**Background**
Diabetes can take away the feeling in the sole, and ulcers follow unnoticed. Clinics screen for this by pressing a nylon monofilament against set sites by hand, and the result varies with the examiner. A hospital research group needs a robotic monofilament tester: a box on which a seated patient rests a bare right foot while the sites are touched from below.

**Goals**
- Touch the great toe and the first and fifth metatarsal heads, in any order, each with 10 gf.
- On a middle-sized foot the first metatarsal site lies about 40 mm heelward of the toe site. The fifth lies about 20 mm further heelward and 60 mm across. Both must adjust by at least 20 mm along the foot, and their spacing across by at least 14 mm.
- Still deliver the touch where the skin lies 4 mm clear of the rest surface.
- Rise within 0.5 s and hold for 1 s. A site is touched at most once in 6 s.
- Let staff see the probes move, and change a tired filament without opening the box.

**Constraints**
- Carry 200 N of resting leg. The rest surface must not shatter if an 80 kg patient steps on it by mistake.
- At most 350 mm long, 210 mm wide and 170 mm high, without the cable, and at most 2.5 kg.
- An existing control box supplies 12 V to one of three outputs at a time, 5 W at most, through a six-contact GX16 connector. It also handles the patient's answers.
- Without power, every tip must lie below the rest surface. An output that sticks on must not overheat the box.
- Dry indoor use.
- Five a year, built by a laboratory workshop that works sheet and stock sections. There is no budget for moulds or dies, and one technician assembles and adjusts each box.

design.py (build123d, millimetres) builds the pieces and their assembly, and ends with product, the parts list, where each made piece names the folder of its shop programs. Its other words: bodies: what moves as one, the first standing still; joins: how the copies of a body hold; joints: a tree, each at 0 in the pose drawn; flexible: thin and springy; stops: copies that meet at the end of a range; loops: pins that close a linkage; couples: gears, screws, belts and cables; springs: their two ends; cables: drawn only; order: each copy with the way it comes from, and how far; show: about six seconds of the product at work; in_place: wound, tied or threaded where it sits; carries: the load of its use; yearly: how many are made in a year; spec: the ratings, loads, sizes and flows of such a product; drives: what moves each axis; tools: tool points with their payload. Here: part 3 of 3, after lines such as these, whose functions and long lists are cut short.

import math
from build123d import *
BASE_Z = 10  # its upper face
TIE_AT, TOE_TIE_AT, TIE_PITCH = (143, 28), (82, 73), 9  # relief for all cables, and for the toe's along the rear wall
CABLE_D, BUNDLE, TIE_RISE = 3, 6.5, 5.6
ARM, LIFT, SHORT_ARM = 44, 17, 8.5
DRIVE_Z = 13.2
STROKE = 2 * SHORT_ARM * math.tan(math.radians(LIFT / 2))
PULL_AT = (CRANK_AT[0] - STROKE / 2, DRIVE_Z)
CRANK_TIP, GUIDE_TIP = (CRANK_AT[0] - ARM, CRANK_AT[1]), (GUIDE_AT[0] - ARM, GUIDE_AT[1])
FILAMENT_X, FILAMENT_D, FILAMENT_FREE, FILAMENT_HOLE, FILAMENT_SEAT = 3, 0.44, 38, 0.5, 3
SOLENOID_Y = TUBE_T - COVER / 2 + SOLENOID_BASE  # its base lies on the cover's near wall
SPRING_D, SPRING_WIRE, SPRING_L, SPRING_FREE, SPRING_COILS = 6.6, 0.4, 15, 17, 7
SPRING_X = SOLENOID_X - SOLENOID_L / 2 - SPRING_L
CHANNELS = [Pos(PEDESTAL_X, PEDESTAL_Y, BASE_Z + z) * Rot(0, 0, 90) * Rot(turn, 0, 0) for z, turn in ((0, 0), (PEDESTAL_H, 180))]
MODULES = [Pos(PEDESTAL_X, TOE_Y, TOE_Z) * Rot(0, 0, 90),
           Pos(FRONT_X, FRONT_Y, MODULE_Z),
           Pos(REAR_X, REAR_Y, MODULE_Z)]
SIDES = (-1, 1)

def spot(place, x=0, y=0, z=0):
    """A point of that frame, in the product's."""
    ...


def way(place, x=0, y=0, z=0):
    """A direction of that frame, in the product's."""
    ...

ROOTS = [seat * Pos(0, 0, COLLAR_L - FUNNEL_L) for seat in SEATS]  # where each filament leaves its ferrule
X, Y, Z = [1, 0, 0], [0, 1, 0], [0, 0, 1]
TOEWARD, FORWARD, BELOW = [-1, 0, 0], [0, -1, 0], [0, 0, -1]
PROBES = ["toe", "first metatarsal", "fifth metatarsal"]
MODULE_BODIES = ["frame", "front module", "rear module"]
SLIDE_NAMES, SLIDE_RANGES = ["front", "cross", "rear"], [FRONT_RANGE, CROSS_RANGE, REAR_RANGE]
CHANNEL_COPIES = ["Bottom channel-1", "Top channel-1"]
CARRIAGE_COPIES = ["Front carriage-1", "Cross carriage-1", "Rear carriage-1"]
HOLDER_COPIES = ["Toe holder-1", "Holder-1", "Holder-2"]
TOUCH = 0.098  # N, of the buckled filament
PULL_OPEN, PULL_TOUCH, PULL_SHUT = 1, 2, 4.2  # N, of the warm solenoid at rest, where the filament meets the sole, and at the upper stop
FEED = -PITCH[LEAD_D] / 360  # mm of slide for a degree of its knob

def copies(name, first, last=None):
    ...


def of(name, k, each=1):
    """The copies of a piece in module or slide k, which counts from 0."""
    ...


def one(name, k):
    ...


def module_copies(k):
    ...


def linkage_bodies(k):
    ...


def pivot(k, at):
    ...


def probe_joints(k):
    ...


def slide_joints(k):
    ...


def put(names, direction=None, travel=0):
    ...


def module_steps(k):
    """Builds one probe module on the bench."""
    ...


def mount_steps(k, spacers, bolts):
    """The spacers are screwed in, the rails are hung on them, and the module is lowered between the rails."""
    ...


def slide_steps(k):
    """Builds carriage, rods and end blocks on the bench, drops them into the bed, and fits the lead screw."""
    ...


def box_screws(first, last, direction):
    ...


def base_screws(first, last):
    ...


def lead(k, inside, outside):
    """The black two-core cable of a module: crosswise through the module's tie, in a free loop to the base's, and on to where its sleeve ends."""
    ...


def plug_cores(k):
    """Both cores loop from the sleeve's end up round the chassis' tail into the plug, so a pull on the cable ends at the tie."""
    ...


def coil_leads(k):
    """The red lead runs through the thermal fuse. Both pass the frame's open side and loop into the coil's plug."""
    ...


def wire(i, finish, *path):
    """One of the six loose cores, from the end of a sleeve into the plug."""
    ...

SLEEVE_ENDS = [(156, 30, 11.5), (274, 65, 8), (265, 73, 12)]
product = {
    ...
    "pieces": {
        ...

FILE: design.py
        **{n: {"bought": size} for size, names in {
            "ISO7045 M2x5": ("Post screw", "Link screw"), "ISO7045 M2x8": ("Pivot screw", "Plunger screw"), "ISO7045 M2x14": ("Holder screw",), "ISO7045 M2.5x4": ("Tab screw",),
            "ISO7045 M3x6": ("Cover screw",), "ISO7045 M3x8": ("Base screw", "Plinth screw", "Front bed screw", "Rear bed screw", "Block screw", "Stand screw", "Stand bolt", "Toe bolt", "Rail bolt"),
            "ISO7045 M3x10": ("Foot screw", "Cross bed screw"), "ISO7045 M4x8": ("Plate screw",), "MAGNET 2x2": ("Magnet",),
            "ISO2338 2x6": ("Pedestal dowel", "Bed dowel", "Stand dowel", "Post dowel", "Holder dowel"), "ISO2338 2x10": ("Sole dowel",),
            "ISO4026 M2.5x3": ("Knob screw",), "ISO4026 M3x4": ("Rod screw",), "ISO4026 M2x10": ("Stop screw",), "ISO4032 M2": ("Stop nut",), "ROD M4x83": ("Lead screw",), "DIN6799 4": ("Spring clip",),
            "ISO10511 M2": ("Holder nut", "Plunger nut"), "ISO4032 M3": ("Foot nut", "Base nut"), "ISO10511 M4": ("Lock nut",),
            "CLINCH M2.5": ("Tab nut",), "CLINCH M3": ("Upright nut", "Web nut", "Stand nut", "Table nut"),
            "ISO7089 M3": ("Base washer", "Plinth washer", "Foot washer", "Rail washer"), "ISO7089 M4": ("Box washer",)}.items() for n in names},
    },
    "bodies": {
        "frame": ["Base-1"],
        "front module": ["Front carriage-1", *of("Slide bush", 0, 4), "Stand angle-1", "Table angle-1", *module_copies(1),
                         *(c for n in ("Stand dowel", "Stand screw", "Stand bolt", "Stand nut", "Spacer", "Rail bolt", "Table nut") for c in copies(n, 1, 2))],
        "cross table": ["Cross carriage-1", *of("Slide bush", 1, 4), "Slide bed-3", *copies("Rear bed screw", 1, 2), *of("End block", 2, 2), *of("Block screw", 2, 4),
                        *of("Guide rod", 2, 2), *of("Rod screw", 2, 4), *of("Bed dowel", 2, 2), *of("Thrust washer", 2, 2)],
        "rear module": ["Rear carriage-1", *of("Slide bush", 2, 4), *copies("Spacer", 3, 4), *copies("Rail bolt", 3, 4), *module_copies(2)],
        **{f"{n} knob": [one(c, k) for c in ("Lead screw", "Knob", "Knob screw", "Disc spring", "Lock nut")] for k, n in enumerate(SLIDE_NAMES)},
        **linkage_bodies(0), **linkage_bodies(1), **linkage_bodies(2),
    },
    # The pivot, link, post and plunger screws, the knobs' set screws and the lock nuts of the lead screws go in with threadlocker, which is not listed
    # The holder's screw and nut go in clean and dry, to spare the ABS: the nut's nylon insert is their only lock, and jams the screw in the carrier
    # Liquid threadlocker crazes acrylic and polycarbonate, so the screws through them have a nylon patch. They keep both under 12 MPa: M4 at 0.4 N m, M3 at 0.2, the feet at 0.1
    "joins": [
        *([f"{n} patch-1", "Front wall-1", "glue"] for n in ("Toe", "Heel", "Floor")),
        *([f"{n} tie-1", "Base-1", "tie"] for n in ("Cable", "Toe")),
        ["Plug packing-1", "Plug body-1", "clamp"],
        *([bush, CARRIAGE_COPIES[k], "press"] for k in range(3) for bush in of("Slide bush", k, 4)),
        *([clinch, channel, "press"] for k, channel in enumerate(CHANNEL_COPIES) for clinch in of("Upright nut", k, 4) + of("Web nut", k, 2)),
        *([clinch, "Table angle-1", "press"] for clinch in copies("Stand nut", 1, 2) + copies("Table nut", 1, 2)),
        *([broached, one("Terminal board", k), "press"] for k in range(3) for broached in of("Board nut", k, 2)),
        *([one(a, k), one(b, k), how] for k in range(3) for a, b, how in (
            ("Filament", "Ferrule", "glue"), ("Holder dowel", "Carrier", "press"), ("Thermal fuse", "Solenoid coil", "glue"),
            ("Stop pad", "Chassis", "glue"), ("Stop pin", "Crank", "press"), ("Bumper", "Stop pin", "press"), ("Magnet", "Ferrule", "magnet"), ("Module tie", "Chassis", "tie"),
            ("Socket", "Terminal board", "solder"), ("Coil socket", "Terminal board", "solder"))),
        *([one("Magnet", k), copy, "glue"] for k, copy in enumerate(HOLDER_COPIES)),
        *([copy, one(b, k), "press"] for a, b in (("Tab nut", "Cover"), ("Post dowel", "Pivot post"), ("Bed dowel", "Slide bed")) for k in range(3) for copy in of(a, k, 2)),
        *([copy, b, "press"] for a, b in (("Pedestal dowel", "Bottom channel-1"), ("Sole dowel", "Sole-1"), ("Stand dowel", "Front carriage-1")) for copy in copies(a, 1, 2)),
        # A JST plug holds by its contacts and a detent, and pulls out by hand
        *([one(a, k), one(b, k), "press"] for k in range(3) for a, b in (("Lead plug", "Socket"), ("Coil plug", "Coil socket"))),
    ],
    "joints": [*(j for k in range(3) for j in slide_joints(k)), *(j for k in range(3) for j in probe_joints(k))],
    "loops": [{"between": [f"{p} {a}", f"{p} {b}"], **pivot(k, at)} for k, p in enumerate(PROBES) for a, b, at in (("pull link", "crank", PULL_AT), ("guide", "carrier", GUIDE_TIP))],
    "couples": [{"follows": f"{n} slide", "drive": f"{n} knob", "ratio": FEED, "between": [CARRIAGE_COPIES[k], one("Lead screw", k)]} for k, n in enumerate(SLIDE_NAMES)],
    "stops": [
        *({"joint": f"{n} slide", "at": end, "between": [CARRIAGE_COPIES[k], block]} for k, n in enumerate(SLIDE_NAMES) for end, block in zip(SLIDE_RANGES[k], of("End block", k, 2))),
        *({"joint": f"{p} probe", "at": end, "between": [one(a, k), one(b, k)]} for k, p in enumerate(PROBES) for end, a, b in ((0, "Crank", "Stop pad"), (STROKE, "Bumper", "Stop screw"))),
    ],
    "springs": [{"copy": one("Return spring", k), "from": [f"{p} plunger", spot(MODULES[k], SPRING_X, SOLENOID_Y, DRIVE_Z)], "to": [MODULE_BODIES[k], spot(MODULES[k], SPRING_X + SPRING_L, SOLENOID_Y, DRIVE_Z)]}
                for k, p in enumerate(PROBES)],
    # The coil gives 590 ampere-turns. When 40 K warm, the coned plunger pulls 1 N at rest (gap 3.4), 2 N where the tip meets the sole (2.2; 1.5 N at 2.8, under the plate's full sag)
    # and over 4.2 N at the stop (0.9); linkage, spring, filament and friction ask 0.5, 1.3 (1.2) and 1.5 N. The ratings hold for a quarter of the time and 10 s at once.
    # The five bushes run in silicone damping grease of 200 Pa s, which brakes the plunger with 0.07 N for each mm/s. Even switched straight on, the tip meets the sole at 0.1 m/s;
    # on the control box's current ramp it rises in 0.3 s, and the plunger stays under 35 mm/s. It drops in 0.3 s. The grease is not drawn
    "drives": [{"joint": f"{p} probe", "by": [one("Solenoid frame", k), one("Solenoid plunger", k)], "rated": PULL_OPEN, "peak": PULL_SHUT, "speed": 35, "brake": False} for k, p in enumerate(PROBES)],
    "tools": [{"on": one("Filament", k), "at": spot(root, z=FILAMENT_FREE), "payload_kg": 0.01} for k, root in enumerate(ROOTS)],
    # One rail: 12 V DC from the control box, which is a cabinet of its own with the fuse, the switch that cuts the coils, and three low-side drivers.
    # One coil is on at a time and takes 0.42 A. GX16 pins 1 and 2 feed the toe solenoid, 3 and 4 the first metatarsal's, 5 and 6 the fifth's:
    # red and black cores of 0.25 mm2, the module's black cable, the JST plug, the terminal board with its fuse and flyback diode, the coil's plug and its two leads.
    # The board's fuse opens on a short. The thermal fuse in the red lead opens at 102 C, after about two minutes, if a driver sticks on.
    # There is no brake, encoder or sensor. Without power the springs drop every filament.
    "cables": [
        lead(0, [(-92, 68, 76), (-68, 61, 70), (-40, 56, 62), (-5, 62, 50), (35, 71, 30), (*TOE_TIE_AT, BASE_Z + CABLE_D / 2, X), (108, 56, 13), (124, 35, 12)], []),
        lead(1, [(80, -25, 75), (102, -14, 78), (120, -7, 56), (124, 6, 32), (128, 22, 18)], [(170, 28, 13), (209, 54, 16), (237, 67, 16)]),
        lead(2, [(82, 34, 68), (90, 38, 47), (94, 29, 29), (104, 16, 18), (122, 15, 13)], [(178, 28, 10), (211, 34, 6), (241, 55, 8)]),
        *(cable for k in range(3) for cable in plug_cores(k) + coil_leads(k)),
        wire(0, "red plastic", SLEEVE_ENDS[0], (176, 32, 5), (210, 30, 1), (248, 33, 1), (274, 46, 3), (295, 64, 3), (325, 66, 3)),
        wire(1, "black plastic", SLEEVE_ENDS[0], (170, 40, 15), (190, 62, 19), (215, 74, 19), (242, 70, 8), (264, 60, 2), (288, 54, 1), (312, 40, 1), (332, 50, 2)),
        wire(2, "red plastic", SLEEVE_ENDS[1], (295, 70, 6), (325, 72, 9)),
        wire(3, "black plastic", SLEEVE_ENDS[1], (298, 60, 4), (326, 54, 4)),
        wire(4, "red plastic", SLEEVE_ENDS[2], (272, 86, 14), (262, 99, 20), (246, 103, 22), (247, 115, 22), (268, 110, 17), (294, 86, 7), (325, 84, 6)),
        wire(5, "black plastic", SLEEVE_ENDS[2], (288, 82, 8), (308, 88, 13), (316, 95, 25), (306, 100, 33), (297, 93, 24), (307, 83, 12), (332, 76, 10)),
    ],
    "order": [
        *module_steps(0), *module_steps(1), *module_steps(2),
        *({"group": group, "steps": [put(CHANNEL_COPIES[k]), put(of("Web nut", k, 2), way(CHANNELS[k], z=1), 5),
                                     *(put(of("Upright nut", 2 * k + i, 2), way(CHANNELS[k], y=s), 5) for i, s in enumerate(SIDES))]}
          for k, group in enumerate(("pedestal floor", "pedestal top"))),
        *({"group": f"{n} bed", "steps": [put(one("Slide bed", k)), put(of("Bed dowel", k, 2), Z, 8)]} for k, n in enumerate(SLIDE_NAMES)),
        {"group": "sole", "steps": [put("Sole-1"), put(copies("Sole dowel", 1, 2), Z, 10), put(copies("Plinth spacer", 1, 6), Z, 10)]},
        {"group": "pedestal", "steps": [
            put("@pedestal floor"), put(copies("Pedestal dowel", 1, 2), Z, 8), put(["Upright-1", "Upright-3"], TOEWARD, 30), put(["Upright-2", "Upright-4"], X, 30), put("@pedestal top", Z, 30),
            put(copies("Upright screw", 1, 2) + copies("Upright screw", 5, 6), TOEWARD, 10), put(copies("Upright screw", 3, 4) + copies("Upright screw", 7, 8), X, 10),
            *mount_steps(0, copies("Toe spacer", 1, 2), copies("Toe bolt", 1, 2))]},
        {"group": "table", "steps": [
            put("Table angle-1"), put(copies("Stand nut", 1, 2), TOEWARD, 5), put(copies("Table nut", 1, 2), BELOW, 5)]},

        {"group": "works", "steps": [
            put("Base-1"), put(copies("Foot screw", 1, 4), Z, 15), put(copies("Foot washer", 1, 4), BELOW, 10), put(copies("Foot nut", 1, 4), BELOW, 10),
            put(copies("Floor bracket", 1, 3), Z, 30), *box_screws(1, 3, BELOW),
            put("@cross bed", Z, 30), put(copies("Cross bed screw", 1, 2), Z, 30), put(copies("Base washer", 5, 6), BELOW, 5), put(copies("Base nut", 1, 2), BELOW, 5), *slide_steps(1),
            put("@sole", Z, 30), *base_screws(3, 4), put("Plinth-1", Z, 40),
            put(copies("Plinth washer", 1, 4), Z, 5), put(copies("Plinth screw", 1, 4), Z, 35),
            put("@front bed", Z, 30), put(copies("Front bed screw", 1, 2), Z, 55), *slide_steps(0),
            put("@table", Z, 30), put(copies("Stand bolt", 1, 2), X, 10),
            *mount_steps(1, copies("Spacer", 1, 2), copies("Rail bolt", 1, 2)),
            put("@rear bed", Z, 60), put(copies("Rear bed screw", 1, 2), Z, 30), *slide_steps(2),
            *mount_steps(2, copies("Spacer", 3, 4), copies("Rail bolt", 3, 4)),
            {"put": ["@pedestal"], "path": [[0, 0, 5], [-60, 0, 0]]}, *base_screws(1, 2),
            put("Lead plug-1", Y, 10), put(copies("Lead plug", 2, 3), X, 10), {"put": [*copies("Module tie", 1, 3), "Toe tie-1", "Cable tie-1"], "in_place": "tied"}]},
        {"group": "lid", "steps": [put("Top plate-1"), put([*copies("Top bracket", 1, 3), "Long bracket-1"], BELOW, 30), put(copies("Box washer", 11, 14), Z, 10), put(copies("Plate screw", 1, 4), Z, 15)]},
        {"group": "front", "steps": [put("Front wall-1"), put(["Toe patch-1", "Heel patch-1", "Floor patch-1"], FORWARD, 5)]},
        put("@works"), put("Rear wall-1", Y, 20), *box_screws(9, 10, Y), put("@front", FORWARD, 20), *box_screws(6, 6, FORWARD),
        put("@lid", Z, 40), *box_screws(4, 5, FORWARD), *box_screws(7, 8, Y), *(put(f"@{p} filament", Z, 55) for p in PROBES),
        put(["Plug body-1", "Plug ring-1", "Plug insert-1"], Z, 30), put("Plug packing-1", TOEWARD, 12),
    ],
    "show": [
        {"move": {"front knob": 13 / FEED, "rear knob": -13 / FEED, "cross knob": 8 / FEED}, "seconds": 1.5},
        *(step for p in (PROBES[1], PROBES[0], PROBES[2]) for step in (
            {"move": {f"{p} probe": STROKE}, "seconds": 0.3}, {"move": {f"{p} probe": STROKE}, "seconds": 1}, {"move": {f"{p} probe": 0}, "seconds": 0.3})),
        {"move": {"front knob": 0, "rear knob": 0, "cross knob": 0}, "seconds": 1},
    ],
    "carries": [{"on": ["Top plate-1"], "newtons": 200}],  # the leg of a seated patient
    "spec": {"grams": 2100, "volts": 12, "watts": 5,
             "work": [{"drive": f"{p} probe", "by": "motor", "out": f"{p} crank", "travel": LIFT, "newtons": round(TOUCH * ARM, 1), "rated": PULL_TOUCH} for p in PROBES]},
}
